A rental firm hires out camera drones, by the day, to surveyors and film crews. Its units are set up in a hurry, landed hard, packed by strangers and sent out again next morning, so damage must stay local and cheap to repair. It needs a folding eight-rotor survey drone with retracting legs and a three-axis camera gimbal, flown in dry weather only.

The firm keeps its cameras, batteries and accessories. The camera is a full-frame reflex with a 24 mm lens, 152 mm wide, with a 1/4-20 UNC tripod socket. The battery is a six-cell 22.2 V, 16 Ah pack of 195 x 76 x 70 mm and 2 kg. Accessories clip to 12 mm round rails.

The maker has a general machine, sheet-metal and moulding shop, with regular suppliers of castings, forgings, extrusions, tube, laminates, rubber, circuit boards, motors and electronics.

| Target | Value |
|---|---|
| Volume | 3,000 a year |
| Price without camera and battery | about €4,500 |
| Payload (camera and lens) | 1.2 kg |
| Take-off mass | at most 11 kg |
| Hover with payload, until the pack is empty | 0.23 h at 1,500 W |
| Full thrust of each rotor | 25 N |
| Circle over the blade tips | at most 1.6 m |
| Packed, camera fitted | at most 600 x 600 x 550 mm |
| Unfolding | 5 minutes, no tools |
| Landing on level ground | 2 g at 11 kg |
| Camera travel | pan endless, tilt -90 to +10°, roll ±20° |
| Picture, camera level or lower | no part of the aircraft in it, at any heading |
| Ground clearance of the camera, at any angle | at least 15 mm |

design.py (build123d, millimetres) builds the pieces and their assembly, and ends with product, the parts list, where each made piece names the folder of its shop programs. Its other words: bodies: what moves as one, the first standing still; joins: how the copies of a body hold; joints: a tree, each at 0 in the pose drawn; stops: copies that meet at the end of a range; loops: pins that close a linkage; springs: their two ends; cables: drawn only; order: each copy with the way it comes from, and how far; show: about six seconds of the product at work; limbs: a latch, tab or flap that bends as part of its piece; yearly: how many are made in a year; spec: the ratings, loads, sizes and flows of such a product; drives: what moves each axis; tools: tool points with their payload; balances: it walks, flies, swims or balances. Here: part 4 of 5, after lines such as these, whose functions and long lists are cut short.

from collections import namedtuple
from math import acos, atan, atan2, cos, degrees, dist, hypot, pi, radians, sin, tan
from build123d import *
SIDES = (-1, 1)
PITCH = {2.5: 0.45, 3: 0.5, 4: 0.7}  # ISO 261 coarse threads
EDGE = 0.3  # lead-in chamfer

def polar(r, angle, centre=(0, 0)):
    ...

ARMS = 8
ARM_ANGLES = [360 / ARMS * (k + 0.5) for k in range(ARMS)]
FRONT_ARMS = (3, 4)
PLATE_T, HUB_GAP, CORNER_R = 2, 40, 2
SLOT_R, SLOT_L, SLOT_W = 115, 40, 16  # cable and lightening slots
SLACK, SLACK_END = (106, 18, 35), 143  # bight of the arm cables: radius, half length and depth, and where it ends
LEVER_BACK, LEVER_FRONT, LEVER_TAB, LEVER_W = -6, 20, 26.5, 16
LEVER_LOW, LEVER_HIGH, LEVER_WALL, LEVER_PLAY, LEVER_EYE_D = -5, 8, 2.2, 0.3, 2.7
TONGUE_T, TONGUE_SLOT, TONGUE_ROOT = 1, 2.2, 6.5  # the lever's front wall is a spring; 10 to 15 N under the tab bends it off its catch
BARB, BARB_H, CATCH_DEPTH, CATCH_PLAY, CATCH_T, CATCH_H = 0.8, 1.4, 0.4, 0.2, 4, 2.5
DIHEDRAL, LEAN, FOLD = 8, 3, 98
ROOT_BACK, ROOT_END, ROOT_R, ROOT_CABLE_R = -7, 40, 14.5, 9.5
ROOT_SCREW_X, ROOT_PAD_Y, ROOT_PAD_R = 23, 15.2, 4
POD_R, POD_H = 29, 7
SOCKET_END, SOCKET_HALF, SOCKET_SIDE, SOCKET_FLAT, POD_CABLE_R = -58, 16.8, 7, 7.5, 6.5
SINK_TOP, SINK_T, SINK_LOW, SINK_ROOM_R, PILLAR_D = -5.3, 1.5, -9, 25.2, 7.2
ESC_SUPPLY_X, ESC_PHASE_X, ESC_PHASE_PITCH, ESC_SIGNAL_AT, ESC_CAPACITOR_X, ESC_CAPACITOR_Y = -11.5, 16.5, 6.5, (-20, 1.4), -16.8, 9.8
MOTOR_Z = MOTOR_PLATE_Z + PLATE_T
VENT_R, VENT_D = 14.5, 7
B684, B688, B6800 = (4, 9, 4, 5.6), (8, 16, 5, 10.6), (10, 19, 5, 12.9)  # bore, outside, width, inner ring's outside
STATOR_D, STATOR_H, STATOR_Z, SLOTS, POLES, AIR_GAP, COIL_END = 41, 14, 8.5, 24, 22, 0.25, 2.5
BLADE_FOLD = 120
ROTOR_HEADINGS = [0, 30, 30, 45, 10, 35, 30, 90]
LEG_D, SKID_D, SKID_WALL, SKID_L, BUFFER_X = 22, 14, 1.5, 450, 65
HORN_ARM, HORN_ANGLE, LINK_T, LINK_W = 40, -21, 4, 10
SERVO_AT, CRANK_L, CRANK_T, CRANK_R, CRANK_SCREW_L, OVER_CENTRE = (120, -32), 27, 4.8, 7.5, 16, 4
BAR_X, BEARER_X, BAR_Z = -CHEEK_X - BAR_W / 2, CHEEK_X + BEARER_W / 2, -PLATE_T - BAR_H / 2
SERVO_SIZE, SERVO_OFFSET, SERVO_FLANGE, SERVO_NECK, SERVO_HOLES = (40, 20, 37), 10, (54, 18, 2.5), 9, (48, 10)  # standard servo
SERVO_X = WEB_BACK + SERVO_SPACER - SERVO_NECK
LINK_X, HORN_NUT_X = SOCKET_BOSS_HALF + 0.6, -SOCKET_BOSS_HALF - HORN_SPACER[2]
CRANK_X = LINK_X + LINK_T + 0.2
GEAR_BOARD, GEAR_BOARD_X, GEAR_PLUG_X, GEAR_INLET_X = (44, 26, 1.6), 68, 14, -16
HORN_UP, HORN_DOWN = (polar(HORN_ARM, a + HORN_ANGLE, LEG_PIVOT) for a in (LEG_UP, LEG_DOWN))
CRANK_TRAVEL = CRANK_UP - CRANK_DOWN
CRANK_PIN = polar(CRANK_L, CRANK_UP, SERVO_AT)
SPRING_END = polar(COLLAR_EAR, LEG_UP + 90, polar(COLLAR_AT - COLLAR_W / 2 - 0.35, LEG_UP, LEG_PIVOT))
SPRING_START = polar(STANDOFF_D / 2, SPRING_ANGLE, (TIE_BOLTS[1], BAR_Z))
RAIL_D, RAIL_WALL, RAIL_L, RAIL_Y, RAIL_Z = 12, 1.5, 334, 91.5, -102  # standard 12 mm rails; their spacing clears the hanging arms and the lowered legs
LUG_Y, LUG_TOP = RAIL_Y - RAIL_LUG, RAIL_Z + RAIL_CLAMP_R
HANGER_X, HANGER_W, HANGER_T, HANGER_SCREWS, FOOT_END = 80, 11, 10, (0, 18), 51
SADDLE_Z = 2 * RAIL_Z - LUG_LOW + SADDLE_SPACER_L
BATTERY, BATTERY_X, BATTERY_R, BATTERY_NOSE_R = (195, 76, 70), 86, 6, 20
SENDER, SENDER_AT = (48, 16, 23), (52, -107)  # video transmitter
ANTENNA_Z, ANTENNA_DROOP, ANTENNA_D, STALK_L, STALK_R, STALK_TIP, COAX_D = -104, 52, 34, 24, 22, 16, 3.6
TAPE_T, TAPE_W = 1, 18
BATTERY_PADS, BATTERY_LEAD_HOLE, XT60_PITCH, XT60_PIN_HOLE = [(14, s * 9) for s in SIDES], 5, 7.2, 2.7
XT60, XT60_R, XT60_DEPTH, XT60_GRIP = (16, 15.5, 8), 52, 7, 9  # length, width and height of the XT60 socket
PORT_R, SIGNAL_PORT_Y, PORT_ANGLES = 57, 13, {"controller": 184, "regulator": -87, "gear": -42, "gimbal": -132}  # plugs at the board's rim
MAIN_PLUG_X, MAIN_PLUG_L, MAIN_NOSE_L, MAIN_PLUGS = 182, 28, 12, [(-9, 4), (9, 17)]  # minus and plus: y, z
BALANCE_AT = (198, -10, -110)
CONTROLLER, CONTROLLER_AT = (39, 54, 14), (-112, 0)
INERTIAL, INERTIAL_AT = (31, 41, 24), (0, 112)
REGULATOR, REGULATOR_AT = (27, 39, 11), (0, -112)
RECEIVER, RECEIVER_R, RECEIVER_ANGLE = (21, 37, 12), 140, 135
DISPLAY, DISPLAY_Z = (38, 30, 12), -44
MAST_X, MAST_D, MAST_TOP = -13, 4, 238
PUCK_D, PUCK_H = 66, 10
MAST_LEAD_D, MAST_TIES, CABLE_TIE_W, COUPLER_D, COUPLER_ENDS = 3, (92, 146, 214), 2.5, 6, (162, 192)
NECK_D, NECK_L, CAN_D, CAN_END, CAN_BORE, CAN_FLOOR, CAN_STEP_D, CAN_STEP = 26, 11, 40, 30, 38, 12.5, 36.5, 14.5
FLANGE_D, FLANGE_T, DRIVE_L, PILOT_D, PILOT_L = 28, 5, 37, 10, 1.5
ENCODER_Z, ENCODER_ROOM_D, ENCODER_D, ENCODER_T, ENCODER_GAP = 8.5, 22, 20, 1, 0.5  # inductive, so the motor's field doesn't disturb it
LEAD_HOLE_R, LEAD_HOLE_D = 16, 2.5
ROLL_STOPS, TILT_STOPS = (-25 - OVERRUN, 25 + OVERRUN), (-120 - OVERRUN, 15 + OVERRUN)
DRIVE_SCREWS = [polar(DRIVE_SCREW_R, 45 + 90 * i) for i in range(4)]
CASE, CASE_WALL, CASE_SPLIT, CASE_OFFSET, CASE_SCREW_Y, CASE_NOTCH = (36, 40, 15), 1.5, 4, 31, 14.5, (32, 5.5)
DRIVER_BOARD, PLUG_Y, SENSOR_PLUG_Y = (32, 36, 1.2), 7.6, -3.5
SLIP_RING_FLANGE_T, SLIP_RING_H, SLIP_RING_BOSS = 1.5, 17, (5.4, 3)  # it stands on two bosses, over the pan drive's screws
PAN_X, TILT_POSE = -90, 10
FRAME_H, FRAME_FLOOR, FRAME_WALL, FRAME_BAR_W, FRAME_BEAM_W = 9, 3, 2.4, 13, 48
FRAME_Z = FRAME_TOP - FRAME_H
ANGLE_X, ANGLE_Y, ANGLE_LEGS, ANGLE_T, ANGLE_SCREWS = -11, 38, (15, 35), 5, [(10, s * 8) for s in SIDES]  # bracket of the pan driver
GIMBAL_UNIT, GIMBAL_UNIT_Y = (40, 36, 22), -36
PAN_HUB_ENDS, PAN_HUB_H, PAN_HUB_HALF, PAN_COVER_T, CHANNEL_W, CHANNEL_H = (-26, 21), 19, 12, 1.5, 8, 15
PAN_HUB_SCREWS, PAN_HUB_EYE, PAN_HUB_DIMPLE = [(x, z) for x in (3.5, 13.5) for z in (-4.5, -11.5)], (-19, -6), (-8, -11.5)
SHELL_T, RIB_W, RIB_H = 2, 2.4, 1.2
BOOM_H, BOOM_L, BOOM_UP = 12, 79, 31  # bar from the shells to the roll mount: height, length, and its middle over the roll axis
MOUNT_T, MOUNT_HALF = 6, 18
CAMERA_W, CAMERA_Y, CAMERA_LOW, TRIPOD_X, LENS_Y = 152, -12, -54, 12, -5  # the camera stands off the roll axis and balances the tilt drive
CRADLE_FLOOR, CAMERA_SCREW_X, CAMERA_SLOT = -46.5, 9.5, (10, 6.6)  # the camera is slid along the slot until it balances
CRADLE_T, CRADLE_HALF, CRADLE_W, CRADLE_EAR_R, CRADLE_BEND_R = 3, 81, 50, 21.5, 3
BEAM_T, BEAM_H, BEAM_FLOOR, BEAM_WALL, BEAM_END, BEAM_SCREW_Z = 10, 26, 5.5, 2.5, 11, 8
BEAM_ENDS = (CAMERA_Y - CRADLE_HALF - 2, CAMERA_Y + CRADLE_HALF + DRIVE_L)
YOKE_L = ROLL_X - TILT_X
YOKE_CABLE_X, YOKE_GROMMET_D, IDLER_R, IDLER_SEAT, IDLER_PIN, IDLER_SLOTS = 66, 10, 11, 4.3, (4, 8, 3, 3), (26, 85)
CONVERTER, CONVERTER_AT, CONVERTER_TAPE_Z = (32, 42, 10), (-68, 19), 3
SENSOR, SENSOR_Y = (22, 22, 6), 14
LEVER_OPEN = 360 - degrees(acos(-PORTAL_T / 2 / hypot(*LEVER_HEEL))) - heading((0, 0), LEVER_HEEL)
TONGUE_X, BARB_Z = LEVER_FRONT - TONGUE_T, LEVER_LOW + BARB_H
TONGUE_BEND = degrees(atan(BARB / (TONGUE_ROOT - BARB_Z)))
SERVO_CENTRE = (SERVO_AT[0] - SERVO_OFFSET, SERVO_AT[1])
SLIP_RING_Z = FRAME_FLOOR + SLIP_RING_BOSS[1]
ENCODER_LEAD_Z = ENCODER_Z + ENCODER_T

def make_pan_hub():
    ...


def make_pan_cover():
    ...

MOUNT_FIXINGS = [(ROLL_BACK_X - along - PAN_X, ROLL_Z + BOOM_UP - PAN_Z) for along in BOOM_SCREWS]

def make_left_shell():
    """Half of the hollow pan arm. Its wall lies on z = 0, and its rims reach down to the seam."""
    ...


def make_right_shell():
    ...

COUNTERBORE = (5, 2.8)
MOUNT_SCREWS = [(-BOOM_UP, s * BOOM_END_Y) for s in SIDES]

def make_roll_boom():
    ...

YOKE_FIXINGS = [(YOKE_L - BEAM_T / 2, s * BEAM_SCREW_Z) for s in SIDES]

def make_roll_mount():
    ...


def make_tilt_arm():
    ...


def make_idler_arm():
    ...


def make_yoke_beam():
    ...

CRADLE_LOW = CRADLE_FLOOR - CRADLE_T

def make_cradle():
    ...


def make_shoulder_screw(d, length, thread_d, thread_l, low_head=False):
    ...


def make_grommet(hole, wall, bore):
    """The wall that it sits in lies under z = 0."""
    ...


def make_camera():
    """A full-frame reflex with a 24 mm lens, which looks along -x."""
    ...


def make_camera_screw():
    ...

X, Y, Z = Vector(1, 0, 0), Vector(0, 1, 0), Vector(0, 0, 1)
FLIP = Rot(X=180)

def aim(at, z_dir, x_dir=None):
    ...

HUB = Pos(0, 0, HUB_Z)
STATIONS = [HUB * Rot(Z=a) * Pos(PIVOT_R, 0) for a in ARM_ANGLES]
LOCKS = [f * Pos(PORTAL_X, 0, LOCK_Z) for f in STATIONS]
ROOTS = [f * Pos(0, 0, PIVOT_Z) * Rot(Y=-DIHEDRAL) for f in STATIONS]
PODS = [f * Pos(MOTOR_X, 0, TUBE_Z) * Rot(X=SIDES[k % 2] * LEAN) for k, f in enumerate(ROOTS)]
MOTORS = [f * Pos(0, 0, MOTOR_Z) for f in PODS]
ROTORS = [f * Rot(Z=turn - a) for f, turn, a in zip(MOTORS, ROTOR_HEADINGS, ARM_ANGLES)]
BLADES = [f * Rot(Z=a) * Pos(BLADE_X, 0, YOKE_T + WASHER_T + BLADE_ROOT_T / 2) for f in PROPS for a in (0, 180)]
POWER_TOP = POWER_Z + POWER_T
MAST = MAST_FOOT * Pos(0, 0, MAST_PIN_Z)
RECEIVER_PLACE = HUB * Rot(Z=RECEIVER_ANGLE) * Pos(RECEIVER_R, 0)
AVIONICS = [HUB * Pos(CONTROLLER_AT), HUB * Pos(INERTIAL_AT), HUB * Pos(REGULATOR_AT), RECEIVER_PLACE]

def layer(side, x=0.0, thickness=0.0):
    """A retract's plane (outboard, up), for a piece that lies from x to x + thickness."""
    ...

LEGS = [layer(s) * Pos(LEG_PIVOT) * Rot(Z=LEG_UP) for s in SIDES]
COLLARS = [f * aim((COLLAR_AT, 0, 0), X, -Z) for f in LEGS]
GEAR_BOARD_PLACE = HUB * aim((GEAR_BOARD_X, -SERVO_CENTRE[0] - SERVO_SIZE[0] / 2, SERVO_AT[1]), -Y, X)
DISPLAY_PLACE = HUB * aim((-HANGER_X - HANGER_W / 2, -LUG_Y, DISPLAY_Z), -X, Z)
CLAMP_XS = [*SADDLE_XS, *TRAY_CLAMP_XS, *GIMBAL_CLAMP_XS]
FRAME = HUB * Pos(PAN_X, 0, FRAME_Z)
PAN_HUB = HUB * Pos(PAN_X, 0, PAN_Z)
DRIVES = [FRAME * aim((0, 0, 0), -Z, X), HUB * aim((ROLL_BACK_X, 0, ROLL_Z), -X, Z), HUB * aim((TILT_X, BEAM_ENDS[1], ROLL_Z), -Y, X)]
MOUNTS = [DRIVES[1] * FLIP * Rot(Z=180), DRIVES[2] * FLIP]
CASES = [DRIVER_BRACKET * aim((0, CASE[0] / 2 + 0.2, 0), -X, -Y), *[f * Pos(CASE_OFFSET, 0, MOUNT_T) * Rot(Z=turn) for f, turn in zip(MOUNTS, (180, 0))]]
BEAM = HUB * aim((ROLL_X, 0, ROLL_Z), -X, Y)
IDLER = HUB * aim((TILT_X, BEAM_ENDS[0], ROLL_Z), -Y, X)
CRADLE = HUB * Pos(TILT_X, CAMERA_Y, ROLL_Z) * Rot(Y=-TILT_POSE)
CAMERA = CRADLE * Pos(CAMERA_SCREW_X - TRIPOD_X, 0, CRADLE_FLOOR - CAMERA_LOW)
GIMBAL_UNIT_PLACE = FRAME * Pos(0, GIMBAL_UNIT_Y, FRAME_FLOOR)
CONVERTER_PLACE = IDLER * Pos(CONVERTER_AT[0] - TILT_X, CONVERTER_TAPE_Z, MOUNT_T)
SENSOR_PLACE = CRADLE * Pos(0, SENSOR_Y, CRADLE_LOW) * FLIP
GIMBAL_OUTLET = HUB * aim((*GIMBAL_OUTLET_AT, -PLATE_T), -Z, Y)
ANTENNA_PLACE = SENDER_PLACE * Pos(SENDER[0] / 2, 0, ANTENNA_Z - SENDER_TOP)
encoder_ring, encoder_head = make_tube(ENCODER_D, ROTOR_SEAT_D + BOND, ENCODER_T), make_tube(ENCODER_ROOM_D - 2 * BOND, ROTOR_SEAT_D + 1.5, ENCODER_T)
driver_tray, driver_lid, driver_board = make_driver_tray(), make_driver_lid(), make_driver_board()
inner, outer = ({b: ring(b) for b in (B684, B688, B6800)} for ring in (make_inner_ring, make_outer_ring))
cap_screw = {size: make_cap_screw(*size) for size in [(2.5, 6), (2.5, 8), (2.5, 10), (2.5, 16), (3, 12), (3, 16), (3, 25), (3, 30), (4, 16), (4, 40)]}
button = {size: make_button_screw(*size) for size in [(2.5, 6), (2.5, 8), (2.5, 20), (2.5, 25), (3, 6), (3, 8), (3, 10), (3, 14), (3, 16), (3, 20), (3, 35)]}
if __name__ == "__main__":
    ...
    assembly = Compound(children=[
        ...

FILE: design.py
        *[f * Pos(0, 0, ENCODER_Z + ENCODER_T + ENCODER_GAP) * encoder_ring for f in DRIVES],  # Encoder ring
        *[f * driver_tray for f in CASES],  # Driver tray
        *[f * Pos(0, 0, CASE_SPLIT) * driver_board for f in CASES],  # Driver board
        *[f * driver_lid for f in CASES],  # Driver lid
        *[f * Pos(0, s * CASE_SCREW_Y, CASE[2]) * button[2.5, 20] for f in CASES for s in SIDES],  # Driver screw
        PAN_HUB * make_pan_hub(),  # Pan hub-1
        PAN_HUB * Pos(0, 0, -PAN_HUB_H - PAN_COVER_T) * make_pan_cover(),  # Pan cover-1
        *[PAN_HUB * Pos(*p, -PAN_HUB_H - PAN_COVER_T) * FLIP * button[2.5, 25] for p in DRIVE_SCREWS],  # Pan hub screw
        PAN_HUB * aim((0, -PAN_HUB_HALF, 0), -Y, X) * make_left_shell(),  # Left shell-1
        PAN_HUB * aim((0, PAN_HUB_HALF, 0), -Y, X) * make_right_shell(),  # Right shell-1
        *[PAN_HUB * aim((x, s * (PAN_HUB_HALF + SHELL_T), z), Y * s) * button[2.5, 6] for s in SIDES for x, z in PAN_HUB_SCREWS],  # Shell screw
        *[PAN_HUB * aim((x, s * (PAN_HUB_HALF + SHELL_T), z), Y * s) * button[3, 8] for s in SIDES for x, z in MOUNT_FIXINGS],  # Mount screw
        DRIVES[1] * Pos(BOOM_UP, 0) * make_roll_boom(),  # Roll boom-1
        *[MOUNTS[0] * Pos(*p, MOUNT_T) * cap_screw[4, 16] for p in MOUNT_SCREWS],  # Boom screw
        MOUNTS[0] * make_roll_mount(),  # Roll mount-1
        MOUNTS[1] * make_tilt_arm(),  # Tilt arm-1
        MOUNTS[1] * Pos(YOKE_CABLE_X, 0, MOUNT_T) * make_grommet(YOKE_GROMMET_D, MOUNT_T, 7),  # Yoke grommet-1
        *[f * Pos(*p, MOUNT_T - COUNTERBORE[1]) * cap_screw[2.5, 8] for f in MOUNTS for p in DRIVE_SCREWS],  # Drive screw
        BEAM * make_yoke_beam(),  # Yoke beam-1
        *[BEAM * Pos(*p, BEAM_FLOOR) * cap_screw[2.5, 10] for p in DRIVE_SCREWS],  # Beam screw
        IDLER * make_idler_arm(),  # Idler arm-1
        *[f * Pos(*p, MOUNT_T) * cap_screw[3, 12] for f in (MOUNTS[1], IDLER) for p in YOKE_FIXINGS],  # Yoke screw
        IDLER * Pos(0, 0, MOUNT_T - IDLER_SEAT) * outer[B684],  # Idler bearing outer-1
        IDLER * Pos(0, 0, MOUNT_T - IDLER_SEAT) * inner[B684],  # Idler bearing inner-1
        IDLER * Pos(0, 0, MOUNT_T) * make_shoulder_screw(*IDLER_PIN),  # Idler pin-1
        CRADLE * make_cradle(),  # Cradle-1
        *[CRADLE * aim((x, CRADLE_HALF - CRADLE_T, z), -Y) * button[2.5, 8] for x, z in DRIVE_SCREWS],  # Cradle screw
        CAMERA * make_camera(),  # Camera-1
        CRADLE * Pos(CAMERA_SCREW_X, LENS_Y, CRADLE_LOW) * FLIP * make_camera_screw(),  # Camera screw-1
    ])


# ---------------------------------------------------------------- Bodies, joints, cables and order of assembly

bodies, joins, joints, limbs, stops, loops, springs, drives, order, cables = {"frame": []}, [], [], [], [], [], [], [], [], []
SIDE_NAMES = ("left", "right")
GEAR_DOWN = {f"{name} gear": CRANK_TRAVEL for name in SIDE_NAMES}
BLACK, RED, GREY = "black rubber", "#b3261e rubber", "light grey rubber"


def point(frame, p=(0, 0, 0)):
    return [round(v, 4) for v in (frame * Pos(p)).position]


def direction(frame, v):
    return [round(c, 6) for c in (frame * Pos(Vector(v).normalized())).position - frame.position]


def some(name, count, k=0):
    """The k-th set of so many copies."""
    return [f"{name}-{k * count + i + 1}" for i in range(count)]


def put(copies, frame=None, side=None, travel=40):
    step = {"put": [copies] if isinstance(copies, str) else copies}
    return step | {"from": direction(frame, side), "travel": travel} if frame else step


def group(name, *steps):
    order.append({"group": name, "steps": list(steps)})
    return "@" + name


def hinge(name, on, moves, frame, axis, at=(0, 0, 0), **more):
    joints.append({"name": name, "type": "hinge", "on": on, "moves": moves, "at": point(frame, at), "axis": direction(frame, axis), **more})


def route(body, frame, *ways):
    """Points of a cable on one body, each with its heading."""
    return [[body, point(frame, p), direction(frame, v)] for p, v in ways]


def cable(d, finish, *stretches):
    cables.append({"d": d, "finish": finish, "through": [p for stretch in stretches for p in stretch]})


def port(name, aside=0):
    """Where a lead leaves the power board."""
    return route("frame", HUB * Rot(Z=PORT_ANGLES[name]), ((PORT_R + 2, aside, POWER_TOP + 2), X))


def slack(side, above):
    """The bight in the hub that pays out 50 mm of an arm's cables when the arm is folded."""
    middle, half, depth = SLACK
    return [((middle - half, side * depth / 2, 20 + above), (0, side, 0.6)), ((middle, side * depth, 32 + above), X), ((middle + half, side * depth / 2, 27 + above), (0, -side, -0.3))]


def coloured(name, k):
    """The two front arms have red roots and pods."""
    return f"Front {name.lower()}-{FRONT_ARMS.index(k) + 1}" if k in FRONT_ARMS else f"{name}-{k + 1 - sum(f < k for f in FRONT_ARMS)}"


def add_arm(k):
    n, arm, at_pod, motor, rotor = k + 1, ROOTS[k], PODS[k], MOTORS[k], ROTORS[k]
    arm_root, motor_pod = coloured("Arm root", k), coloured("Motor pod", k)
    tube, blade_springs = f"{('Arm tube', 'CCW arm tube')[k % 2]}-{k // 2 + 1}", some("Blade wave washer", 2, k)
    upper_dampers, lower_dampers = (some("Motor damper", 4, 2 * k + i) for i in range(2))
    blades = some(("CW", "CCW")[k % 2] + " propeller blade", 2, k // 2)
    inners, outers, washers = some("Motor bearing inner", 2, k), some("Motor bearing outer", 2, k), some("Blade washer", 4, k)

    def its(*names):
        return [f"{name}-{n}" for name in names]

    def four(*names):
        return [copy for name in names for copy in some(name, 4, k)]

    bodies[f"lever {n}"] = its("Lock lever")
    bodies[f"arm {n}"] = [arm_root, tube, motor_pod, *outers, *its("Root grommet", "Root screw", "Root nut", "Pod clamp", "Motor plate", "Heat sink"),
                          *its("Thermal pad", "Speed controller", "Pod cover", "Motor base", "Stator"), *upper_dampers, *lower_dampers,
                          *four("Pod clamp screw", "Damper sleeve", "Motor plate screw", "Pod cover screw", "Motor screw")]
    bodies[f"rotor {n}"] = [*inners, *washers, *its("Motor shaft", "Shaft clip", "Bell cap", "Flux ring", "Rotor magnets", "Propeller hub", "Propeller plate"),
                            *its("Shaft wave washer"), *blade_springs, *some("Propeller screw", 2, k), *some("Blade screw", 2, k)]
    joins.extend([
        [*its("Lock pin", "Arm bracket"), "press"], [arm_root, tube, "glue"], [motor_pod, tube, "glue"], [*its("Pod clamp"), tube, "clamp"],
        [*its("Thermal pad", "Heat sink"), "glue"], [*its("Stator", "Motor base"), "glue"], [*its("Motor shaft", "Bell cap"), "press"], [*its("Bell cap", "Flux ring"), "press"],
        [*its("Rotor magnets", "Flux ring"), "glue"], *[[ring, *its("Motor base"), "press"] for ring in outers],
        [*its("Arm fuse"), "Power board-1", "solder"],
        [*its("Arm socket"), "Power board-1", "solder"],  # by its two pins, which are left out
        [*its("Arm plug", "Arm socket"), "press"],  # held by its sprung contacts and pulled by hand
    ])
    stowed = {f"rotor {n}": (90 + ARM_ANGLES[k] - ROTOR_HEADINGS[k]) % 360, f"blade {n}a": 90, f"blade {n}b": -90}
    limbs.append({"name": f"tongue {n}", "of": f"Lock lever-{n}", "box": [[TONGUE_X - BARB - EDGE, -LEVER_W, LEVER_LOW - 1], [LEVER_TAB + 1, LEVER_W, TONGUE_ROOT - 0.6]],
                  "at": point(LOCKS[k], (TONGUE_X + TONGUE_T / 2, 0, TONGUE_ROOT)), "axis": direction(LOCKS[k], -Y), "range": [0, TONGUE_BEND]})
    hinge(f"lock {n}", "frame", f"lever {n}", LOCKS[k], -Y, range=[0, LEVER_OPEN], after={f"tongue {n}": TONGUE_BEND}, holds_by=[*its("Lock lever"), arm_root])
    hinge(f"fold {n}", "frame", f"arm {n}", arm, Y, range=[0, FOLD], after={f"lock {n}": 90, **GEAR_DOWN, **stowed}, holds_by=[*its("Lock lever"), arm_root], lifted=True)
    hinge(f"rotor {n}", f"arm {n}", f"rotor {n}", motor, Z * SIDES[k % 2])
    for i, letter in enumerate("ab"):
        bodies[f"blade {n}{letter}"] = [blades[i]]
        hinge(f"blade {n}{letter}", f"rotor {n}", f"blade {n}{letter}", BLADES[2 * k + i], Z, range=[-BLADE_FOLD, BLADE_FOLD], holds_by=[washers[2 * i + 1], blades[i]])
    stops.extend([
        {"joint": f"lock {n}", "at": 0, "between": [*its("Lock lever"), arm_root]}, {"joint": f"lock {n}", "at": LEVER_OPEN, "between": its("Lock lever", "Arm bracket")},
        {"joint": f"fold {n}", "at": 0, "between": [arm_root, *its("Arm bracket")]}, {"joint": f"fold {n}", "at": FOLD, "between": [arm_root, "Lower plate-1"]},
    ])
    drives.append({"joint": f"rotor {n}", "by": its("Stator", "Rotor magnets"), "rated": 0.3, "peak": 0.6, "speed": 7000 * 6})
    bell = group(f"bell {n}", put(its("Bell cap")), put(its("Motor shaft"), motor, -Z), put(its("Flux ring"), motor, -Z), put(its("Rotor magnets"), motor, -Z))
    whole_motor = group(
        f"motor {n}", put(its("Motor base")), put([outers[0], inners[0]], motor, -Z), put([outers[1], inners[1]], motor, Z), put(its("Stator"), motor, Z),
        put(its("Shaft wave washer"), motor, Z), put(bell, motor, Z), put(its("Shaft clip"), rotor, -X), put(its("Motor plate"), motor, -Z), put(four("Motor screw"), motor, -Z))
    group(
        f"arm {n}", put(tube), put(arm_root, arm, -X, 60), put(its("Root grommet"), arm, -X), put(its("Root screw"), arm, -Y), put(its("Root nut"), arm, Y),
        put(motor_pod, at_pod, Z), put(its("Pod clamp"), at_pod, -Z), put(four("Pod clamp screw"), at_pod, -Z), put(upper_dampers, at_pod, Z),
        put(lower_dampers, at_pod, -Z), put(four("Damper sleeve"), at_pod, Z), put(whole_motor, at_pod, Z), put(its("Heat sink"), at_pod, -Z),
        put(four("Motor plate screw"), at_pod, Z, 60), put(its("Thermal pad"), at_pod, -Z), put(its("Speed controller"), at_pod, -Z), put(its("Pod cover"), at_pod, -Z),
        put(four("Pod cover screw"), at_pod, -Z))
    group(
        f"propeller {n}", put(its("Propeller hub")), put(washers[::2], rotor, Z), put(blades, rotor, Z), put(washers[1::2], rotor, Z), put(blade_springs, rotor, Z),
        put(its("Propeller plate"), rotor, Z), put(some("Blade screw", 2, k), rotor, Z))
    radial, away = HUB * Rot(Z=ARM_ANGLES[k]), 1 if k % 4 == 2 else -1  # the slack lies away from the hub's pillars
    cable(5, BLACK, route("frame", radial, ((XT60_R + XT60[0] / 2 + XT60_GRIP, 0, POWER_TOP + XT60[2] / 2), X), *slack(away, 0), ((SLACK_END, -2, 22), X)),
          route(f"arm {n}", arm, ((ROOT_BACK, -2, 17), X), ((ROOT_SCREW_X, -2, 14.5), X)),
          route(f"arm {n}", at_pod, ((SOCKET_END, -1.5, 0), X), ((-31, -2, 2), X), ((-21, -2.2, 1.5), (1, 0, -0.4)), ((ESC_SUPPLY_X - 1, 0, SINK_LOW + 1), (0.4, 0, -1))))
    cable(2, BLACK, route("frame", radial, ((PORT_R, SIGNAL_PORT_Y, POWER_TOP + 2), X), ((74, 6 + 3 * away, 16), (1, away - 1, 0.6)), *slack(away, 4), ((SLACK_END, 3, 24), X)),
          route(f"arm {n}", arm, ((ROOT_BACK, 3, 17), X), ((ROOT_SCREW_X, 3, 14.5), X)),
          route(f"arm {n}", at_pod, ((SOCKET_END, 3.5, 0), X), ((-29, 3.5, 1), X), ((*ESC_SIGNAL_AT, SINK_LOW), -Z)))
    for i in (-1, 0, 1):
        in_vent = polar(1.8, 120 * i, (VENT_R, 0))
        cable(3, BLACK, route(f"arm {n}", at_pod, ((ESC_PHASE_X, i * ESC_PHASE_PITCH, SINK_LOW), Z), ((*in_vent, POD_H), Z), ((*in_vent, MOTOR_Z + STATOR_Z - COIL_END), Z)))


def add_gear(k):
    n, side, name, leg = k + 1, SIDES[k], SIDE_NAMES[k], LEGS[k]
    cheeks, buffers, dampers, pins = (some(piece, 2, k) for piece in ("Retract cheek", "Skid buffer", "End damper", "Leg pin"))

    def its(*names):
        return [f"{piece}-{n}" for piece in names]

    bodies[f"{name} crank"] = its("Servo output", "Crank", "Crank screw", "Crank pin", "Crank pin nut")
    bodies[f"{name} link"] = its("Link")
    bodies[f"{name} leg"] = its("Leg socket", "Horn pin", "Horn spacer", "Horn nut", "Leg tube", "Leg collar", "Collar screw", "Collar nut", "Tee", "Skid", "Skid pin") + pins + buffers + dampers
    joins.extend([[*its("Leg socket", "Leg tube"), "glue"], [*its("Tee", "Leg tube"), "glue"], [*its("Tee", "Skid"), "glue"], [*its("Leg collar", "Leg tube"), "clamp"],
                  [pins[0], *its("Leg socket"), "press"], [pins[1], *its("Tee"), "press"], [*its("Skid pin", "Tee"), "press"],
                  [*its("Crank bush", "Servo bearer"), "press"], [*its("Stop pin", "Servo bearer"), "press"], *[[rubber, *its("Skid"), "press"] for rubber in buffers + dampers]])
    hinge(f"{name} gear", "frame", f"{name} crank", layer(side, BEARER_X), -Z, SERVO_AT, range=[0, CRANK_TRAVEL], lifted=True)  # the legs move in flight only
    hinge(f"{name} link", f"{name} crank", f"{name} link", layer(side, CRANK_X + CRANK_T / 2), Z, CRANK_PIN)
    hinge(f"{name} leg", "frame", f"{name} leg", leg, Z)
    loops.append({"between": [f"{name} link", f"{name} leg"], "at": point(layer(side, LINK_X + LINK_T / 2), HORN_UP), "axis": direction(leg, Z)})
    stops.append({"joint": f"{name} gear", "at": CRANK_TRAVEL, "between": its("Crank", "Stop pin")})
    springs.append({"copy": f"Leg spring-{n}", "from": ["frame", point(layer(side), SPRING_START)], "to": [f"{name} leg", point(layer(side), SPRING_END)]})
    drives.append({"joint": f"{name} gear", "by": its("Servo case", "Servo output"), "rated": 1.2, "peak": 2.5, "speed": 60})
    whole_leg = group(
        f"{name} leg", put(its("Skid")), put(its("Tee"), leg, Z, SKID_L), *[put(piece, leg, Z * s, SKID_L / 2) for pair in (buffers, dampers) for piece, s in zip(pair, SIDES)],
        put(its("Leg tube"), leg, -X), put(its("Leg collar"), leg, -X, 120), put(its("Collar screw"), COLLARS[k], -X), put(its("Collar nut"), COLLARS[k], X),
        put(its("Leg socket"), leg, -X, 60), put(pins + its("Skid pin"), leg, Y))
    whole_link = group(f"{name} link", put(its("Link")), put(its("Horn pin"), HUB, X, 50))
    actuator = group(
        f"{name} servo", put(its("Servo bearer")), put(its("Crank bush"), HUB, X), put(its("Stop pin"), HUB, -X), put(some("Servo spacer", 4, k), HUB, X),
        put(its("Servo case", "Servo output"), HUB, X), put(some("Servo screw", 4, k), HUB, X), put(its("Crank"), HUB, -X), put(its("Crank screw"), HUB, -X),
        put(whole_link, HUB, -X), put(its("Crank pin"), HUB, -X), put(its("Crank pin nut"), HUB, X))
    group(
        f"{name} gear", put(whole_leg), put(cheeks[0], HUB, Z, 60), put(cheeks[1], HUB, Z, 60), put(its("Leg bolt"), HUB, -X, 50), put(its("Leg nut"), HUB, X),
        put(some("Retract standoff", 2, k), HUB, Z), put(its("Retract bar"), HUB, -X), put(some("Bar bolt", 2, k), HUB, -X), put(actuator, HUB, X, 60),
        put(some("Bearer bolt", 2, k), HUB, X), put(its("Horn spacer"), HUB, -X), put(its("Horn nut"), HUB, -X), put(its("Leg spring"), HUB, Z))


def add_drive(k, name, on, moves, slotted=None, **more):
    """One axis of the gimbal: housing, frameless motor, encoder, two bearings, spindle and the driver in its case. slotted: the piece in which its stop pin runs."""
    drive, stop, stop_steps = DRIVES[k], f"Gimbal stop pin-{k}", []

    def its(*names):
        return [f"{piece}-{k + 1}" for piece in names]

    bodies[on] += its("Drive housing", "Drive end shield", "End shield pin", "Rear bearing outer", "Front bearing outer", "Gimbal stator", "Encoder head", "Driver tray",
                      "Driver board", "Driver lid") + some("Driver screw", 2, k)
    bodies[moves] += its("Drive spindle", "Rear bearing inner", "Front bearing inner", "Spindle clip", "Spindle wave washer", "Gimbal rotor", "Encoder ring")
    joins.extend([*its(a, b), how] for a, b, how in (
        ("Drive end shield", "Drive housing", "press"), ("Rear bearing outer", "Drive housing", "press"), ("Front bearing outer", "Drive end shield", "press"),
        ("End shield pin", "Drive end shield", "press"), ("Gimbal stator", "Drive housing", "glue"),
        ("Encoder head", "Drive housing", "glue"), ("Gimbal rotor", "Drive spindle", "glue"), ("Encoder ring", "Drive spindle", "glue")))
    hinge(name, on, moves, drive, -Z, (0, 0, CAN_STEP), **more)
    if slotted:
        bodies[on].append(stop)
        joins.append([stop, *its("Drive end shield"), "press"])
        stops.extend({"joint": name, "at": angle, "between": [slotted, stop]} for angle in more["range"])
        stop_steps.append(put(stop, drive, Z))
    drives.append({"joint": name, "by": its("Gimbal stator", "Gimbal rotor"), "rated": 0.12, "peak": 0.35, "speed": 30 if name == "roll" else 130})
    spindle_set = group(f"{name} spindle", put(its("Drive end shield")), *stop_steps, put(its("Front bearing outer", "Front bearing inner"), drive, Z), put(its("Spindle wave washer"), drive, Z),
                        put(its("Drive spindle"), drive, Z), put(its("Gimbal rotor"), drive, -Z), put(its("Encoder ring"), drive, -Z))
    group(f"{name} drive", put(its("Drive housing")), put(its("Rear bearing outer", "Rear bearing inner"), drive, -Z), put(its("Encoder head"), drive, Z),
          put(its("Gimbal stator"), drive, Z),
          put(spindle_set, drive, Z), put(its("End shield pin"), drive, -Y), put(its("Spindle clip"), drive, -X))


def driver_steps(k):
    return [put(copies, CASES[k], Z, 30) for copies in (f"Driver tray-{k + 1}", f"Driver board-{k + 1}", f"Driver lid-{k + 1}", some("Driver screw", 2, k))]


TAPED = [("Flight controller-1", "Lower plate-1"), ("Inertial unit-1", "Lower plate-1"), ("Power module-1", "Lower plate-1"), ("Receiver-1", "Lower plate-1"),
         ("Telemetry unit-1", "Hanger-1"),
         ("Gimbal controller-1", "Gimbal frame-1"), ("Video converter-1", "Idler arm-1"), ("Gear board-1", "Servo case-1"), ("Gimbal sensor-1", "Cradle-1"),
         ("Gimbal socket-1", "Lower plate-1")]
TAPES = {unit: f"Foam tape-{i + 1}" for i, (unit, _) in enumerate(TAPED)}


def taped(unit, frame):
    return [put(TAPES[unit], frame, Z), put(unit, frame, Z)]


for arm_index in range(ARMS):
    add_arm(arm_index)
for side_index in range(2):
    add_gear(side_index)

bodies["mast"] = ["Mast stem-1", "Mast-1", "Puck seat-1", "Satellite puck-1", "Lead coupler-1", *some("Cable tie", 3)]
bodies["pan arm"] = ["Pan hub-1", "Pan cover-1", "Left shell-1", "Right shell-1", "Roll mount-1", "Slip ring rotor-1", *some("Pan hub screw", 4), *some("Shell screw", 8),
                     "Roll boom-1", *some("Boom screw", 2), *some("Mount screw", 4), *some("Drive screw", 4)]
bodies["yoke"] = ["Yoke beam-1", "Tilt arm-1", "Yoke grommet-1", "Idler arm-1", "Idler bearing outer-1", "Video converter-1", TAPES["Video converter-1"], *some("Beam screw", 4),
                  *some("Yoke screw", 4), *some("Drive screw", 4, 1)]
bodies["cradle"] = ["Cradle-1", "Camera-1", "Camera screw-1", "Idler pin-1", "Idler bearing inner-1", "Gimbal sensor-1", TAPES["Gimbal sensor-1"], *some("Cradle screw", 4)]
hinge("mast fold", "frame", "mast", MAST, -Y, range=[0, 90], holds_by=["Mast foot-1", "Mast stem-1"])
stops += [{"joint": "mast fold", "at": angle, "between": ["Mast stem-1", "Mast foot-1"]} for angle in (0, 90)]
add_drive(0, "pan", "frame", "pan arm")
add_drive(1, "roll", "pan arm", "yoke", "Yoke beam-1", range=ROLL_STOPS)
add_drive(2, "tilt", "yoke", "cradle", "Cradle-1", range=[TILT_POSE + angle for angle in TILT_STOPS])
joins += [
    *[[TAPES[unit], piece, "glue"] for unit, carrier in TAPED for piece in (unit, carrier)],
    ["Mast stem-1", "Mast-1", "glue"], ["Puck seat-1", "Mast-1", "glue"], ["Idler bearing outer-1", "Idler arm-1", "press"],
    ["Satellite puck-1", "Puck seat-1", "glue"], ["Tray mat-1", "Battery tray-1", "glue"],  # each by an adhesive film
    *[[clamp, f"Rail-{i % 2 + 1}", "clamp"] for i, clamp in enumerate(some("Rail clamp", 2 * len(CLAMP_XS)))],
    *[[ball, f"{piece}-{i // 4 * 2 + i % 2 + 1}", "snap"] for i, ball in enumerate(some("Isolator", 8)) for piece in ("Hanger", "Saddle plate")],
    *[[plug, f"Rail-{i // 2 + 1}", "press"] for i, plug in enumerate(some("Rail plug", 4))],
    ["Hook tape-1", "Battery tray-1", "glue"], ["Loop tape-1", "Battery-1", "glue"],
    ["Strap-1", "Battery-1", "tie"],  # closed on itself by hook and loop
    ["Transmitter tape-1", "Battery tray-1", "glue"], ["Transmitter tape-1", "Video transmitter-1", "glue"], ["Slip ring rotor-1", "Drive spindle-1", "glue"],
    *[[f"{pair} plug-1", f"{pair} socket-1", "press"] for pair in ("Minus", "Plus", "Gimbal")],  # held by their sprung contacts and pulled by hand
    *[[band, "Mast-1", "tie"] for band in some("Cable tie", 3)],  # closed by their ratchets
]

for side_index in range(2):
    along_rail = sorted(range(len(CLAMP_XS)), key=CLAMP_XS.__getitem__)
    group(f"{SIDE_NAMES[side_index]} rail", put(f"Rail-{side_index + 1}"), *[put(f"Rail clamp-{2 * i + side_index + 1}", HUB, X, RAIL_L) for i in along_rail],
          *[put(plug, HUB, X * s) for plug, s in zip(some("Rail plug", 2, side_index), SIDES)], put(some("Saddle spacer", 4)[side_index::2], HUB, Z))
for end_index, end in enumerate(("front", "rear")):
    group(f"{end} hangers", put(f"Hanger tie-{end_index + 1}"), *[put(copy, HUB, Y * s) for piece in ("Hanger", "Tie screw") for copy, s in zip(some(piece, 2, end_index), SIDES)],
          put(some("Isolator", 4, end_index), HUB, Z, 20), put(some("Saddle plate", 2, end_index), HUB, Z, 20))
group("payload frame", put("@left rail"), put("@front hangers", HUB, Z), put("@rear hangers", HUB, Z), put("@right rail", HUB, -Z), put(some("Isolator screw", 4), HUB, Z),
      put(some("Isolator nut", 4), HUB, -Z), put("Battery tray-1", HUB, Z, 110), put(some("Tray screw", 4), HUB, Z), put(some("Tray nut", 4), HUB, -Z), put("Tray mat-1", HUB, Z),
      put("Hook tape-1", HUB, Z), put(some("Gimbal post", 4), HUB, -Z), put(some("Post screw", 4), HUB, Z), put("Transmitter tape-1", HUB, -Z), put("Video transmitter-1", HUB, -Z), put("Antenna-1", HUB, X))
group("battery", put("Battery-1"), put("Loop tape-1", HUB, -Z))
group("top", put("Upper plate-1"), put("Mast foot-1", HUB, Z), put(some("Mast foot screw", 4), HUB, Z), put(some("Mast foot nut", 4), HUB, -Z), put("Mast stem-1", HUB, Z),
      put("Mast screw-1", HUB, -Y), put("Mast nut-1", HUB, Y))
group("yoke", put("Tilt arm-1"), put("Yoke grommet-1", HUB, Y), put("@tilt drive", HUB, -Y), put(some("Drive screw", 4, 1), HUB, Y), *driver_steps(2),
      put("Cradle-1", HUB, -Y), put(some("Cradle screw", 4), HUB, -Y), *taped("Gimbal sensor-1", SENSOR_PLACE))
group("idler", put("Idler arm-1"), put(["Idler bearing outer-1", "Idler bearing inner-1"], HUB, -Y), *taped("Video converter-1", CONVERTER_PLACE))
group("roll unit", put("Roll mount-1"), put("@roll drive", HUB, -X), put(some("Drive screw", 4), HUB, X), *driver_steps(1), put("Yoke beam-1", HUB, -X),
      put(some("Beam screw", 4), HUB, -X), put("Roll boom-1", HUB, Z), put(some("Boom screw", 2), HUB, X))
group("gimbal", put("Gimbal frame-1"), put("@pan drive", HUB, -Z), put(some("Pan drive screw", 4), HUB, Z), put(["Slip ring-1", "Slip ring rotor-1"], HUB, Z),
      put(some("Slip ring screw", 2), HUB, Z), put("Driver bracket-1", HUB, -Z), put(some("Driver bracket screw", 2), HUB, Z), *driver_steps(0), *taped("Gimbal controller-1", GIMBAL_UNIT_PLACE),
      put("Pan hub-1", HUB, -Z), put("Pan cover-1", HUB, -Z), put(some("Pan hub screw", 4), HUB, -Z), put("Left shell-1", HUB, -Y), put(some("Shell screw", 4), HUB, -Y),
      put("@roll unit", HUB, -Z), put(some("Mount screw", 2), HUB, -Y), put("Right shell-1", HUB, Y), put(some("Shell screw", 4, 1) + some("Mount screw", 2, 1), HUB, Y),
      put("@yoke", HUB, -X, 60), put(some("Yoke screw", 2), HUB, Y), put("@idler", HUB, -Y), put(some("Yoke screw", 2, 1), HUB, -Y), put("Idler pin-1", HUB, -Y))
order += [
    put("Lower plate-1"), put(some("Board spacer", 4), HUB, Z), put("Power board-1", HUB, Z), put(some("Arm fuse", ARMS), HUB, Z),
    put(some("Arm socket", ARMS), HUB, Z), put("Power cover-1", HUB, Z),
    put(some("Power cover screw", 4), HUB, -Z),
    *[step for (unit, _), place in zip(TAPED, AVIONICS) for step in taped(unit, place)],
    put(some("Arm bracket", ARMS), HUB, Z), put(some("Lower plate screw", 2 * ARMS), HUB, -Z),
    *[step for k, f in enumerate(STATIONS) for step in (put(f"@arm {k + 1}", f, X), put(f"Fold screw-{k + 1}", f, -Y, 50), put(f"Fold nut-{k + 1}", f, Y, 20),
                                                        put(f"Arm plug-{k + 1}", f, X, 20))],
    put(some("Lock lever", ARMS), HUB, Z), *[put(f"Lock pin-{k + 1}", f, -Y, 20) for k, f in enumerate(STATIONS)],
    put("@left gear", HUB, -Z, 120), put("@right gear", HUB, -Z, 120), put(some("Hub pillar", 8), HUB, Z), *taped("Gear board-1", GEAR_BOARD_PLACE),
    *taped("Gimbal socket-1", GIMBAL_OUTLET), put("Gimbal plug-1", GIMBAL_OUTLET, X, 20),
    put("@payload frame", HUB, -Z, 60), put(some("Hanger screw", 8), HUB, Z), *taped("Telemetry unit-1", DISPLAY_PLACE),
    put(["Minus socket-1", "Plus plug-1"], HUB, X), put("@top", HUB, Z), put(some("Upper plate screw", 2 * ARMS) + some("Pillar screw", 8), HUB, Z),
    put("Mast-1", HUB, Z), put("Puck seat-1", HUB, Z), put("Satellite puck-1", HUB, Z), put("Lead coupler-1", HUB, X), {"put": some("Cable tie", 3), "in_place": "tied"},
    put("@gimbal", HUB, -Z), put(some("Frame screw", 4), HUB, -Z, 20),
    put("Camera-1", CAMERA, -X, 100), put("Camera screw-1", CAMERA, -Z), {"put": ["@battery"], "path": [[0, 0, 3], [220, 0, 0]]}, {"put": ["Strap-1"], "in_place": "threaded"},
    put("Balance plug-1", HUB, X), put(["Minus plug-1", "Plus socket-1"], HUB, X),
    *[step for k, f in enumerate(ROTORS) for step in (put(f"@propeller {k + 1}", f, Z), put(some("Propeller screw", 2, k), f, Z))],
]

# Main leads: battery to the anti-spark plugs, and on to the power board.
BATTERY_END = BATTERY_X + BATTERY[0] / 2
(MINUS_Y, MINUS_Z), (PLUS_Y, PLUS_Z) = MAIN_PLUGS
cable(6, BLACK, route("frame", HUB, ((BATTERY_END, MINUS_Y, -41), (1, 0, -0.6)), ((226, MINUS_Y, -55), X), ((261, MINUS_Y, -24), Z), ((230, MINUS_Y, MINUS_Z), -X),
                      ((MAIN_PLUG_X + MAIN_PLUG_L, MINUS_Y, MINUS_Z), -X)))
cable(6, RED, route("frame", HUB, ((BATTERY_END, PLUS_Y, -64), (1, 0, 0.5)), ((226, PLUS_Y, -48), (1, 0, 0.35)), ((254, PLUS_Y, -14), Z), ((222, PLUS_Y, PLUS_Z), -X),
                    ((MAIN_PLUG_X + MAIN_PLUG_L, PLUS_Y, PLUS_Z), -X)))
for colour, (lead_y, lead_z), pad in zip((BLACK, RED), MAIN_PLUGS, BATTERY_PADS):
    cable(6, colour, route("frame", HUB, ((MAIN_PLUG_X - MAIN_PLUG_L, lead_y, lead_z), -X), ((90, lead_y / 2, 18), -X), ((42, lead_y / 2, 18), -X),
                           ((*pad, POWER_TOP + 1), (-1, 0, -1))))
for offset_z in (0, -4, -8):  # balance lead
    cable(1.8, BLACK, route("frame", HUB, ((BATTERY_END, BALANCE_AT[1], -53 + offset_z), X), ((210 + offset_z * 0.7, BALANCE_AT[1], -82), -Z),
                            ((BALANCE_AT[0] + 5 + offset_z / 2, BALANCE_AT[1], BALANCE_AT[2] + 0.7 - offset_z / 2), (-0.5, 0, -1))))

# Avionics in the hub.
CONTROLLER_BACK, CONTROLLER_SIDE, PORT_Z = CONTROLLER_AT[0] + CONTROLLER[0] / 2 - 1, CONTROLLER[1] / 2 - 1, TAPE_T + CONTROLLER[2] / 2
cable(2.5, BLACK, port("controller"), route("frame", HUB, ((CONTROLLER_BACK, 0, PORT_Z), -X)))
cable(2.5, RED, port("regulator"), route("frame", HUB, ((0, REGULATOR_AT[1] + REGULATOR[1] / 2 - 1, TAPE_T + REGULATOR[2] / 2), -Y)))
cable(2.5, BLACK, route("frame", HUB, ((1 - REGULATOR[0] / 2, REGULATOR_AT[1], TAPE_T + REGULATOR[2] / 2), -X), ((-75, -90, 5), (-1, 0.8, 0)),
                        ((CONTROLLER_AT[0], -CONTROLLER_SIDE, PORT_Z), Y)))
cable(2.5, BLACK, route("frame", HUB, ((1 - INERTIAL[0] / 2, INERTIAL_AT[1], TAPE_T + INERTIAL[2] / 2), -X), ((-72, 86, 5), (-1, -0.8, 0)),
                        ((CONTROLLER_AT[0] + 4, CONTROLLER_SIDE, PORT_Z), -Y)))
cable(2, BLACK, route("frame", RECEIVER_PLACE, ((0, RECEIVER[1] / 2 - 1, TAPE_T + RECEIVER[2] / 2), Y)), route("frame", HUB, ((CONTROLLER_AT[0] - 8, CONTROLLER_SIDE, PORT_Z), -Y)))

AERIAL_SLOT = polar(SLOT_R - 6, ARM_ANGLES[2])  # the receiver's aerial hangs through it
cable(1.2, BLACK, route("frame", RECEIVER_PLACE, ((0, 1 - RECEIVER[1] / 2, TAPE_T + RECEIVER[2] / 2), -Y)),
      route("frame", HUB, ((*AERIAL_SLOT, -3), -Z), *[((-31, AERIAL_SLOT[1], z), -Z) for z in (-42, -70)]))
TIED_X, COUPLER_X = MAST_X + (MAST_D + MAST_LEAD_D) / 2, MAST_X + (MAST_D + COUPLER_D) / 2
cable(MAST_LEAD_D, BLACK, route("mast", HUB, ((MAST_X - PUCK_D / 2, 0, MAST_TOP + 5), -X), ((MAST_X - 43, -10, MAST_TOP + 2), (0, -1, -0.3)),
                                ((MAST_X - 30, -19, MAST_TOP - 3), (1, 0.1, -0.2)),
                                ((MAST_X - 1, -7, MAST_TOP - 11), (1, 0.8, -1)), ((TIED_X, 0, MAST_TIES[2]), -Z), ((COUPLER_X, 0, COUPLER_ENDS[1]), -Z)))
cable(MAST_LEAD_D, BLACK, route("mast", HUB, ((COUPLER_X, 0, COUPLER_ENDS[0]), -Z), ((TIED_X, 0, MAST_TIES[1]), -Z), ((TIED_X, 0, MAST_TIES[0]), -Z)),
      route("frame", HUB, ((MAST_X + 9, -8, 74), (0, -0.5, -1)), ((MAST_X - 22, -16, 56), (-1, 0.1, -0.2)), ((-68, -8, HUB_GAP), (-0.4, 0, -1)),
            ((CONTROLLER_BACK, -10, PORT_Z), -X)))

# Landing gear: supply and command down through a slot to the gear board, and a lead to each servo.
GEAR_FACE = -SERVO_CENTRE[0] - SERVO_SIZE[0] / 2 - TAPE_T - GEAR_BOARD[2] - 1.5
SERVO_BACK, SERVO_PLUG_X, GEAR_PLUG_Z = SERVO_X + SERVO_SIZE[2], GEAR_BOARD_X + GEAR_PLUG_X, GEAR_BOARD[1] / 2 - 2
GEAR_SLOT = polar(SLOT_R + 12, ARM_ANGLES[6])
for core, colour in enumerate((RED, BLACK, GREY), -1):
    by = 1.4 * core
    cable(1.3, colour, port("gear", 2 * core), route("frame", HUB, ((50 + by, -95, 7), -Y), ((GEAR_SLOT[0] + by, GEAR_SLOT[1], -1), (0, -0.8, -1)),
        ((GEAR_BOARD_X + GEAR_INLET_X + by, GEAR_FACE, SERVO_AT[1] + GEAR_PLUG_Z), -Z)))
    loop_z = SERVO_AT[1] - 5 + by
    cable(1.3, GREY, route("frame", HUB, ((SERVO_PLUG_X + by, GEAR_FACE, SERVO_AT[1] - GEAR_PLUG_Z), -Z), ((SERVO_PLUG_X + by, GEAR_FACE + 9, SERVO_AT[1] - 22), Y),
                           ((SERVO_PLUG_X + by, GEAR_FACE + 19, SERVO_AT[1] - 13), Z), ((SERVO_BACK, GEAR_FACE + 20, loop_z), -X)))
    cable(1.3, GREY, route("frame", HUB, ((SERVO_PLUG_X + by, GEAR_FACE, SERVO_AT[1] + GEAR_PLUG_Z), Z), ((69 + by, -108, -8), Y), ((69 + by, 86, -8), Y), ((79 + by, 104, -24), (0, 0.2, -1)),
                           ((SERVO_BACK, 106, SERVO_AT[1] - 5 - by), -X)))

# Gimbal and video.
GIMBAL_PORT_X, GIMBAL_PORT_Z = PAN_X + GIMBAL_UNIT[0] / 2 - 1, FRAME_Z + FRAME_FLOOR + TAPE_T + GIMBAL_UNIT[2] / 2
DISPLAY_X = -HANGER_X - HANGER_W / 2 - TAPE_T - DISPLAY[2] / 2
GIMBAL_SLOT, DISPLAY_SLOT = polar(SLOT_R + 2, ARM_ANGLES[5]), polar(SLOT_R - 6, ARM_ANGLES[4])
cable(3.5, BLACK, port("gimbal"), route("frame", HUB, ((-38, -92, 12), (0.1, -1, 0)), ((*GIMBAL_SLOT, -1), (-0.6, 0, -1))),
      route("frame", GIMBAL_OUTLET, ((-XT60[0] / 2, 0, 5), (1, 0, -0.3))))
HANK_AT, HANK_R = (-60, -40), 11  # the gimbal's lead hangs in a hank of two turns
hank = [((polar(HANK_R, -90 * i, HANK_AT)[0], i - 48, polar(HANK_R, -90 * i, HANK_AT)[1]), (polar(1, -90 * i - 90)[0], 0.06, polar(1, -90 * i - 90)[1])) for i in range(9)]
cable(3.5, BLACK, route("frame", GIMBAL_OUTLET, ((XT60[0] / 2 + XT60_GRIP, 0, 5), X)),
      route("frame", HUB, *hank, ((-48, GIMBAL_UNIT_Y, -102), -Z), ((GIMBAL_PORT_X, GIMBAL_UNIT_Y, GIMBAL_PORT_Z), -X)))
cable(2.5, GREY, route("frame", HUB, ((DISPLAY_SLOT[0], -CONTROLLER_SIDE, PORT_Z), -Y), ((*DISPLAY_SLOT, -1), (0, -1, -0.9)),
                       ((DISPLAY_X, -LUG_Y + 4, DISPLAY_Z + DISPLAY[0] / 2 - 1), -Z)))
cable(2.5, BLACK, route("frame", HUB, ((DISPLAY_X, -LUG_Y + 8, DISPLAY_Z - DISPLAY[0] / 2 + 1), -Z), ((-76, -44, -82), (1, 0.3, -0.5)), ((-56, GIMBAL_UNIT_Y + 8, -108), -Z),
                        ((GIMBAL_PORT_X, GIMBAL_UNIT_Y + 8, GIMBAL_PORT_Z), -X)))
cable(2.5, BLACK, route("frame", HUB, ((GIMBAL_PORT_X, GIMBAL_UNIT_Y - 8, GIMBAL_PORT_Z), X), ((-26, -48, -118), (1, -0.4, 0)), ((4, -78, -116), (0.3, -1, 0)),
                        ((SENDER_AT[0] - SENDER[0] / 2, SENDER_AT[1], -115), X)))
cable(2.5, BLACK, route("frame", HUB, ((DISPLAY_X, -LUG_Y - 4, DISPLAY_Z - DISPLAY[0] / 2 + 1), -Z), ((DISPLAY_X - 8, -LUG_Y + 10, SADDLE_Z + 7), (-0.5, 1, -0.7)),
                        ((PAN_X - 32, GIMBAL_UNIT_Y - 10, -110), -Z), ((2 * PAN_X - GIMBAL_PORT_X, GIMBAL_UNIT_Y - 8, GIMBAL_PORT_Z), X)))
STALK_BEND = polar(STALK_R, 90 - ANTENNA_DROOP, (STALK_L, -STALK_R))
feed_line = [((0, 0), 0), ((STALK_L, 0), 0), (STALK_BEND, -ANTENNA_DROOP), (polar(STALK_TIP - 2, -ANTENNA_DROOP, STALK_BEND), -ANTENNA_DROOP)]
cable(COAX_D, GREY, route("frame", ANTENNA_PLACE * Rot(X=90), *[(p, polar(1, a)) for p, a in feed_line]))
PLUG_X, PLUG_Z = DRIVER_BOARD[0] / 2 - 1, CASE_SPLIT + DRIVER_BOARD[2] + 1.2  # the plugs on a driver board
CAMERA_GAP_Y = (CAMERA_W / 2 + CRADLE_HALF - CRADLE_T) / 2
BOOM_TOP = BOOM_UP + BOOM_H / 2
# The phase leads and the encoder's lead of a drive: diameter, place in their plug, and the way out of the housing.
DRIVE_LEADS = [(2, -PLUG_Y - 3, [((LEAD_HOLE_R, 0, CAN_STEP), -Z), ((LEAD_HOLE_R, 0, NECK_L - 0.5), -Z), ((LEAD_HOLE_R + 3, -6, 4), (0.5, -1, 0))]),
               (1.5, 2 - PLUG_Y, [((ENCODER_ROOM_D / 2 - 1, 0, ENCODER_LEAD_Z), X), ((NECK_D / 2, 0, ENCODER_LEAD_Z), X), ((LEAD_HOLE_R - 1, -7, 7), (0.2, -1, -0.2))])]


def into_plug(body, k, y):
    return route(body, CASES[k], ((PLUG_X + 6, y, PLUG_Z), -X), ((PLUG_X, y, PLUG_Z), -X))


def down_pan_arm(y):
    """From the slip ring through spindle, hub and shells, along the boom and over the roll mount."""
    return (route("pan arm", PAN_HUB, ((0, y, DRIVE_L - 4), -Z), ((0, y, -2), -Z), ((10, y, -11), X), ((28, y, -16), (1, 0, -1)), ((46, y, -38), (1, 0, -1)), ((72, y, -66), (1, 0, -1)))
            + route("pan arm", MOUNTS[0], *[((-BOOM_TOP - 2, -y, z), Z) for z in (-38, MOUNT_T - 1)], ((-BOOM_UP, -y, MOUNT_T + PLUG_Z + 1), X)))


def through_roll_axis(y):
    return route("pan arm", MOUNTS[0], ((0, -y, 4), -Z)) + route("yoke", BEAM, ((y, 0, 3), Z))


def through_grommet(y):
    return route("yoke", MOUNTS[1], *[((YOKE_CABLE_X, y / 5, z), Z) for z in (0, MOUNT_T)])


cable(2.2, BLACK, route("frame", FRAME, ((-13, GIMBAL_UNIT_Y + GIMBAL_UNIT[1] / 2 - 1, 15), Y), ((-17, 14, 15), Y)), into_plug("frame", 0, PLUG_Y))
cable(3, BLACK, route("frame", FRAME, ((0, GIMBAL_UNIT_Y + 12, FRAME_FLOOR + TAPE_T + GIMBAL_UNIT[2]), (0, 1, 0.8)), ((0, -9, 32), Y), ((0, 0, SLIP_RING_Z + SLIP_RING_H), -Z)))
cable(2.4, BLACK, down_pan_arm(1.2), route("pan arm", MOUNTS[0], ((-12, -PLUG_Y, MOUNT_T + PLUG_Z), X)), into_plug("pan arm", 1, PLUG_Y))
cable(2.2, BLACK, route("pan arm", CASES[1], ((-PLUG_X, PLUG_Y, PLUG_Z), -X), ((-PLUG_X - 11, PLUG_Y, PLUG_Z + 7), Z), ((-PLUG_X, 4, CASE[2] + 4), X), ((PLUG_X + 4, 2, CASE[2] + 3), X)),
      through_roll_axis(1.2), route("yoke", BEAM, ((10, 0, 11), X), ((80, 0, 8), X)), route("yoke", MOUNTS[1], ((YOKE_L - 28, 0, -4), -X), ((YOKE_CABLE_X + 10, 0, -7), -X)),
      through_grommet(PLUG_Y), into_plug("yoke", 2, PLUG_Y))
for lead_d, lead_y, way_out in DRIVE_LEADS:
    level = way_out[-1][0][2]
    cable(lead_d, BLACK, route("frame", DRIVES[0], *way_out), route("frame", FRAME, ((22 + level, 16, 3), (0, 0.4, 1)), ((18, 26, 9 + level), (-1, 0.5, 0)),
          ((-6, ANGLE_Y - lead_y, 9 + level), -X)), into_plug("frame", 0, lead_y))
    cable(lead_d, BLACK, route("pan arm", DRIVES[1], *way_out, ((12, -MOUNT_HALF - level + 1, 0), (-0.5, 0, -1)), ((4, -MOUNT_HALF - level + 3, -MOUNT_T - 3), (-1, 0.6, -0.7))),
          into_plug("pan arm", 1, lead_y))
    cable(lead_d, BLACK, route("yoke", DRIVES[2], *way_out, ((30, -7 - level, 5), X), ((YOKE_CABLE_X - 10, 1, 7), X)), through_grommet(lead_y), into_plug("yoke", 2, lead_y))
cable(1.5, BLACK, route("yoke", CASES[2], ((-PLUG_X, SENSOR_PLUG_Y, PLUG_Z), -X)), route("yoke", MOUNTS[1], ((0, 0, 3), -Z)),
      route("cradle", CRADLE, ((0, CRADLE_HALF + 2, 0), -Y), ((0, CAMERA_GAP_Y, -7), -Z), ((-24, CAMERA_GAP_Y, -28), (-1, 0, -1)), ((-31, 62, CRADLE_LOW - 2), (0, -1, -0.5))),
      route("cradle", SENSOR_PLACE, ((0, 1 - SENSOR[1] / 2, TAPE_T + SENSOR[2] / 2), Y)))
CONVERTER_PORT = CONVERTER_PLACE * Pos(0, CONVERTER_AT[1], TAPE_T + CONVERTER[2] / 2)
cable(3, BLACK, route("cradle", CAMERA, ((20, -CAMERA_W / 2, 20), (0, -1, 0.6)), ((4, -100, 22), (-1, -0.6, -0.4))), route("yoke", IDLER, ((0, 5, 29), (1, -0.8, 0))),
      route("yoke", CONVERTER_PORT, ((1 - CONVERTER[0] / 2, -12, 0), X)))
cable(2, BLACK, down_pan_arm(-1.2), route("pan arm", MOUNTS[0], ((-10, 1.2, MOUNT_T + PLUG_Z), X)), through_roll_axis(-1.2),
      route("yoke", BEAM, ((-10, 0, 11), -X), ((-30, 0, 8), -X), ((-62, -17, 14), (-1, -0.4, 0.2)), ((BEAM_ENDS[0] - 10, -24, 28), (-0.4, 0, 1))),
      route("yoke", CONVERTER_PORT, ((CONVERTER[0] / 2 - 1, 6, 0), -X)))


def made(folder, material, finish, **more):
    return {"folder": folder, "material": material, "finish": finish, **more}


def bought(name, finish, material, grams, **more):
    return {"bought": name, "finish": finish, "material": material, "grams": grams, **more}


def thread(male, d, pitch, start, end):
    return {"male": male, "d": d, "pitch": pitch, "from": list(start), "to": list(end)}


def shoulder_screw(d, length, thread_d, thread_l, kind="shoulder screw"):
    return bought(f"{kind} {d} x {length}, M{thread_d}, hardened, class 12.9", "steel", "alloy steel 42CrMo4", round(0.006 * d**2 * (length + 12), 1),
                  threads=[thread(True, thread_d, PITCH[thread_d], (0, 0, -length), (0, 0, -length - thread_l))])


CARBON = ("phenolic laminate", "#1c1c1e plastic")
NYLON, RED_NYLON = ("PA6-GF30", "black plastic"), ("PA6-GF30", "#c0281e plastic")
ANODISED, BRIGHT = ("aluminium 6061-T6", "#1e1e20 anodised"), ("aluminium 6061-T6", "aluminium")
DIE_CAST, CASING, BOARD = ("aluminium A380", "black paint"), ("PC-ABS", "black plastic"), ("FR4", "green plastic")
SERVO = "digital servo 40 x 20 x 37, 6 V, 2.5 N m and 3.5 A at stall, steel gears 300:1"
OUTRUNNER = "frameless brushless outrunner motor 41 x 14, 24 slots, 22 poles, 400 rpm/V, 22.2 V 500 W"
TORQUE_MOTOR = "frameless brushless torque motor 38 x 10, 12 slots, 14 poles, 8 ohm, 22.2 V 60 W peak"
SLIP_RING = "capsule slip ring 12.5 mm, 12 ways, 2 A"
# Every screw in a metal thread without a lock nut is set with medium threadlocker
STANDARD = {
    "ISO7380 M3x8": ["Lower plate screw", "Upper plate screw", "Pillar screw", "Hanger screw", "Driver bracket screw", "Mount screw"],
    "ISO7380 M3x6": ["Motor screw"], "ISO7380 M3x10": ["Blade screw"], "ISO7380 M3x14": ["Collar screw"],
    "ISO7380 M3x16": ["Propeller screw", "Tie screw", "Tray screw", "Post screw", "Frame screw"], "ISO7380 M3x20": ["Servo screw"], "ISO7380 M3x35": ["Root screw", "Isolator screw"],
    "ISO7380 M2.5x6": ["Shell screw", "Slip ring screw"], "ISO7380 M2.5x8": ["Cradle screw"], "ISO7380 M2.5x20": ["Driver screw"], "ISO7380 M2.5x25": ["Pan hub screw"],
    "ISO4762 M2.5x6": ["Pod cover screw"], "ISO4762 M2.5x8": ["Mast foot screw", "Drive screw", "Pan drive screw"], "ISO4762 M2.5x10": ["Beam screw"],
    "ISO4762 M2.5x16": ["Motor plate screw"], "ISO4762 M3x12": ["Yoke screw"], "ISO4762 M3x16": ["Mast screw"], "ISO4762 M3x25": ["Bar bolt"], "ISO4762 M3x30": ["Bearer bolt"],
    "ISO4762 M4x16": ["Boom screw"], "ISO4762 M4x40": ["Leg bolt"], "TAPPING 2.2x13": ["Pod clamp screw"], "TAPPING 2.9x16": ["Power cover screw"],
    "ISO10511 M3": ["Mast nut", "Root nut", "Collar nut", "Isolator nut", "Tray nut"], "ISO10511 M4": ["Leg nut", "Fold nut", "Horn nut", "Crank pin nut"], "ISO4032 M2.5": ["Mast foot nut"],
    "ISO2338 2.5x16": ["Lock pin"], "ISO2338 3x14": ["Gimbal stop pin"], "ISO2338 4x12": ["Stop pin"],
    "DIN6799 3.2": ["Shaft clip"], "DIN6799 7": ["Spindle clip"],
    "BEARING 684": ["Motor bearing outer", "Motor bearing inner", "Idler bearing outer", "Idler bearing inner"],
    "BEARING 688": ["Rear bearing outer", "Rear bearing inner"], "BEARING 6800": ["Front bearing outer", "Front bearing inner"],
}


def spin(turns):
    return {f"rotor {k + 1}": 360 * turns for k in range(ARMS)}


product = {
    "name": "Folding eight-rotor survey drone with retracting legs and camera gimbal",
    "yearly": 3000,
    "pieces": {
        "Lower plate": made("lower_plate", *CARBON), "Upper plate": made("upper_plate", *CARBON),
        "Arm bracket": made("arm_bracket", *DIE_CAST), "Lock lever": made("lock_lever", *RED_NYLON),
        "Power board": made("power_board", BOARD[0], "black plastic"), "Power cover": made("power_cover", *CASING),
        "Mast foot": made("mast_foot", *NYLON), "Mast stem": made("mast_stem", NYLON[0], "white plastic"), "Mast": made("mast", *CARBON), "Puck seat": made("puck_seat", *BRIGHT),
        "Arm root": made("arm_root", *NYLON), "Front arm root": made("arm_root", *RED_NYLON), "Arm tube": made("arm_tube", *CARBON),
        "CCW arm tube": made("ccw_arm_tube", *CARBON),
        "Motor pod": made("motor_pod", *NYLON), "Front motor pod": made("motor_pod", *RED_NYLON), "Pod clamp": made("pod_clamp", *NYLON),
        "Motor damper": made("motor_damper", "silicone", BLACK), "Motor plate": made("motor_plate", *CARBON), "Heat sink": made("heat_sink", DIE_CAST[0], "aluminium"),
        "Speed controller": made("speed_controller", *BOARD), "Pod cover": made("pod_cover", *NYLON),
        "Motor base": made("motor_base", *ANODISED), "Motor shaft": made("motor_shaft", "stainless steel 420", "stainless steel"), "Bell cap": made("bell_cap", *ANODISED),
        "Flux ring": made("flux_ring", "mild steel S235", "nickel"), "Propeller hub": made("blade_hub", *ANODISED), "Propeller plate": made("blade_plate", *ANODISED),
        "CW propeller blade": made("cw_blade", *NYLON), "CCW propeller blade": made("ccw_blade", *NYLON),
        "Retract bar": made("retract_bar", *ANODISED), "Retract cheek": made("retract_cheek", *ANODISED), "Retract standoff": made("standoff", *ANODISED),
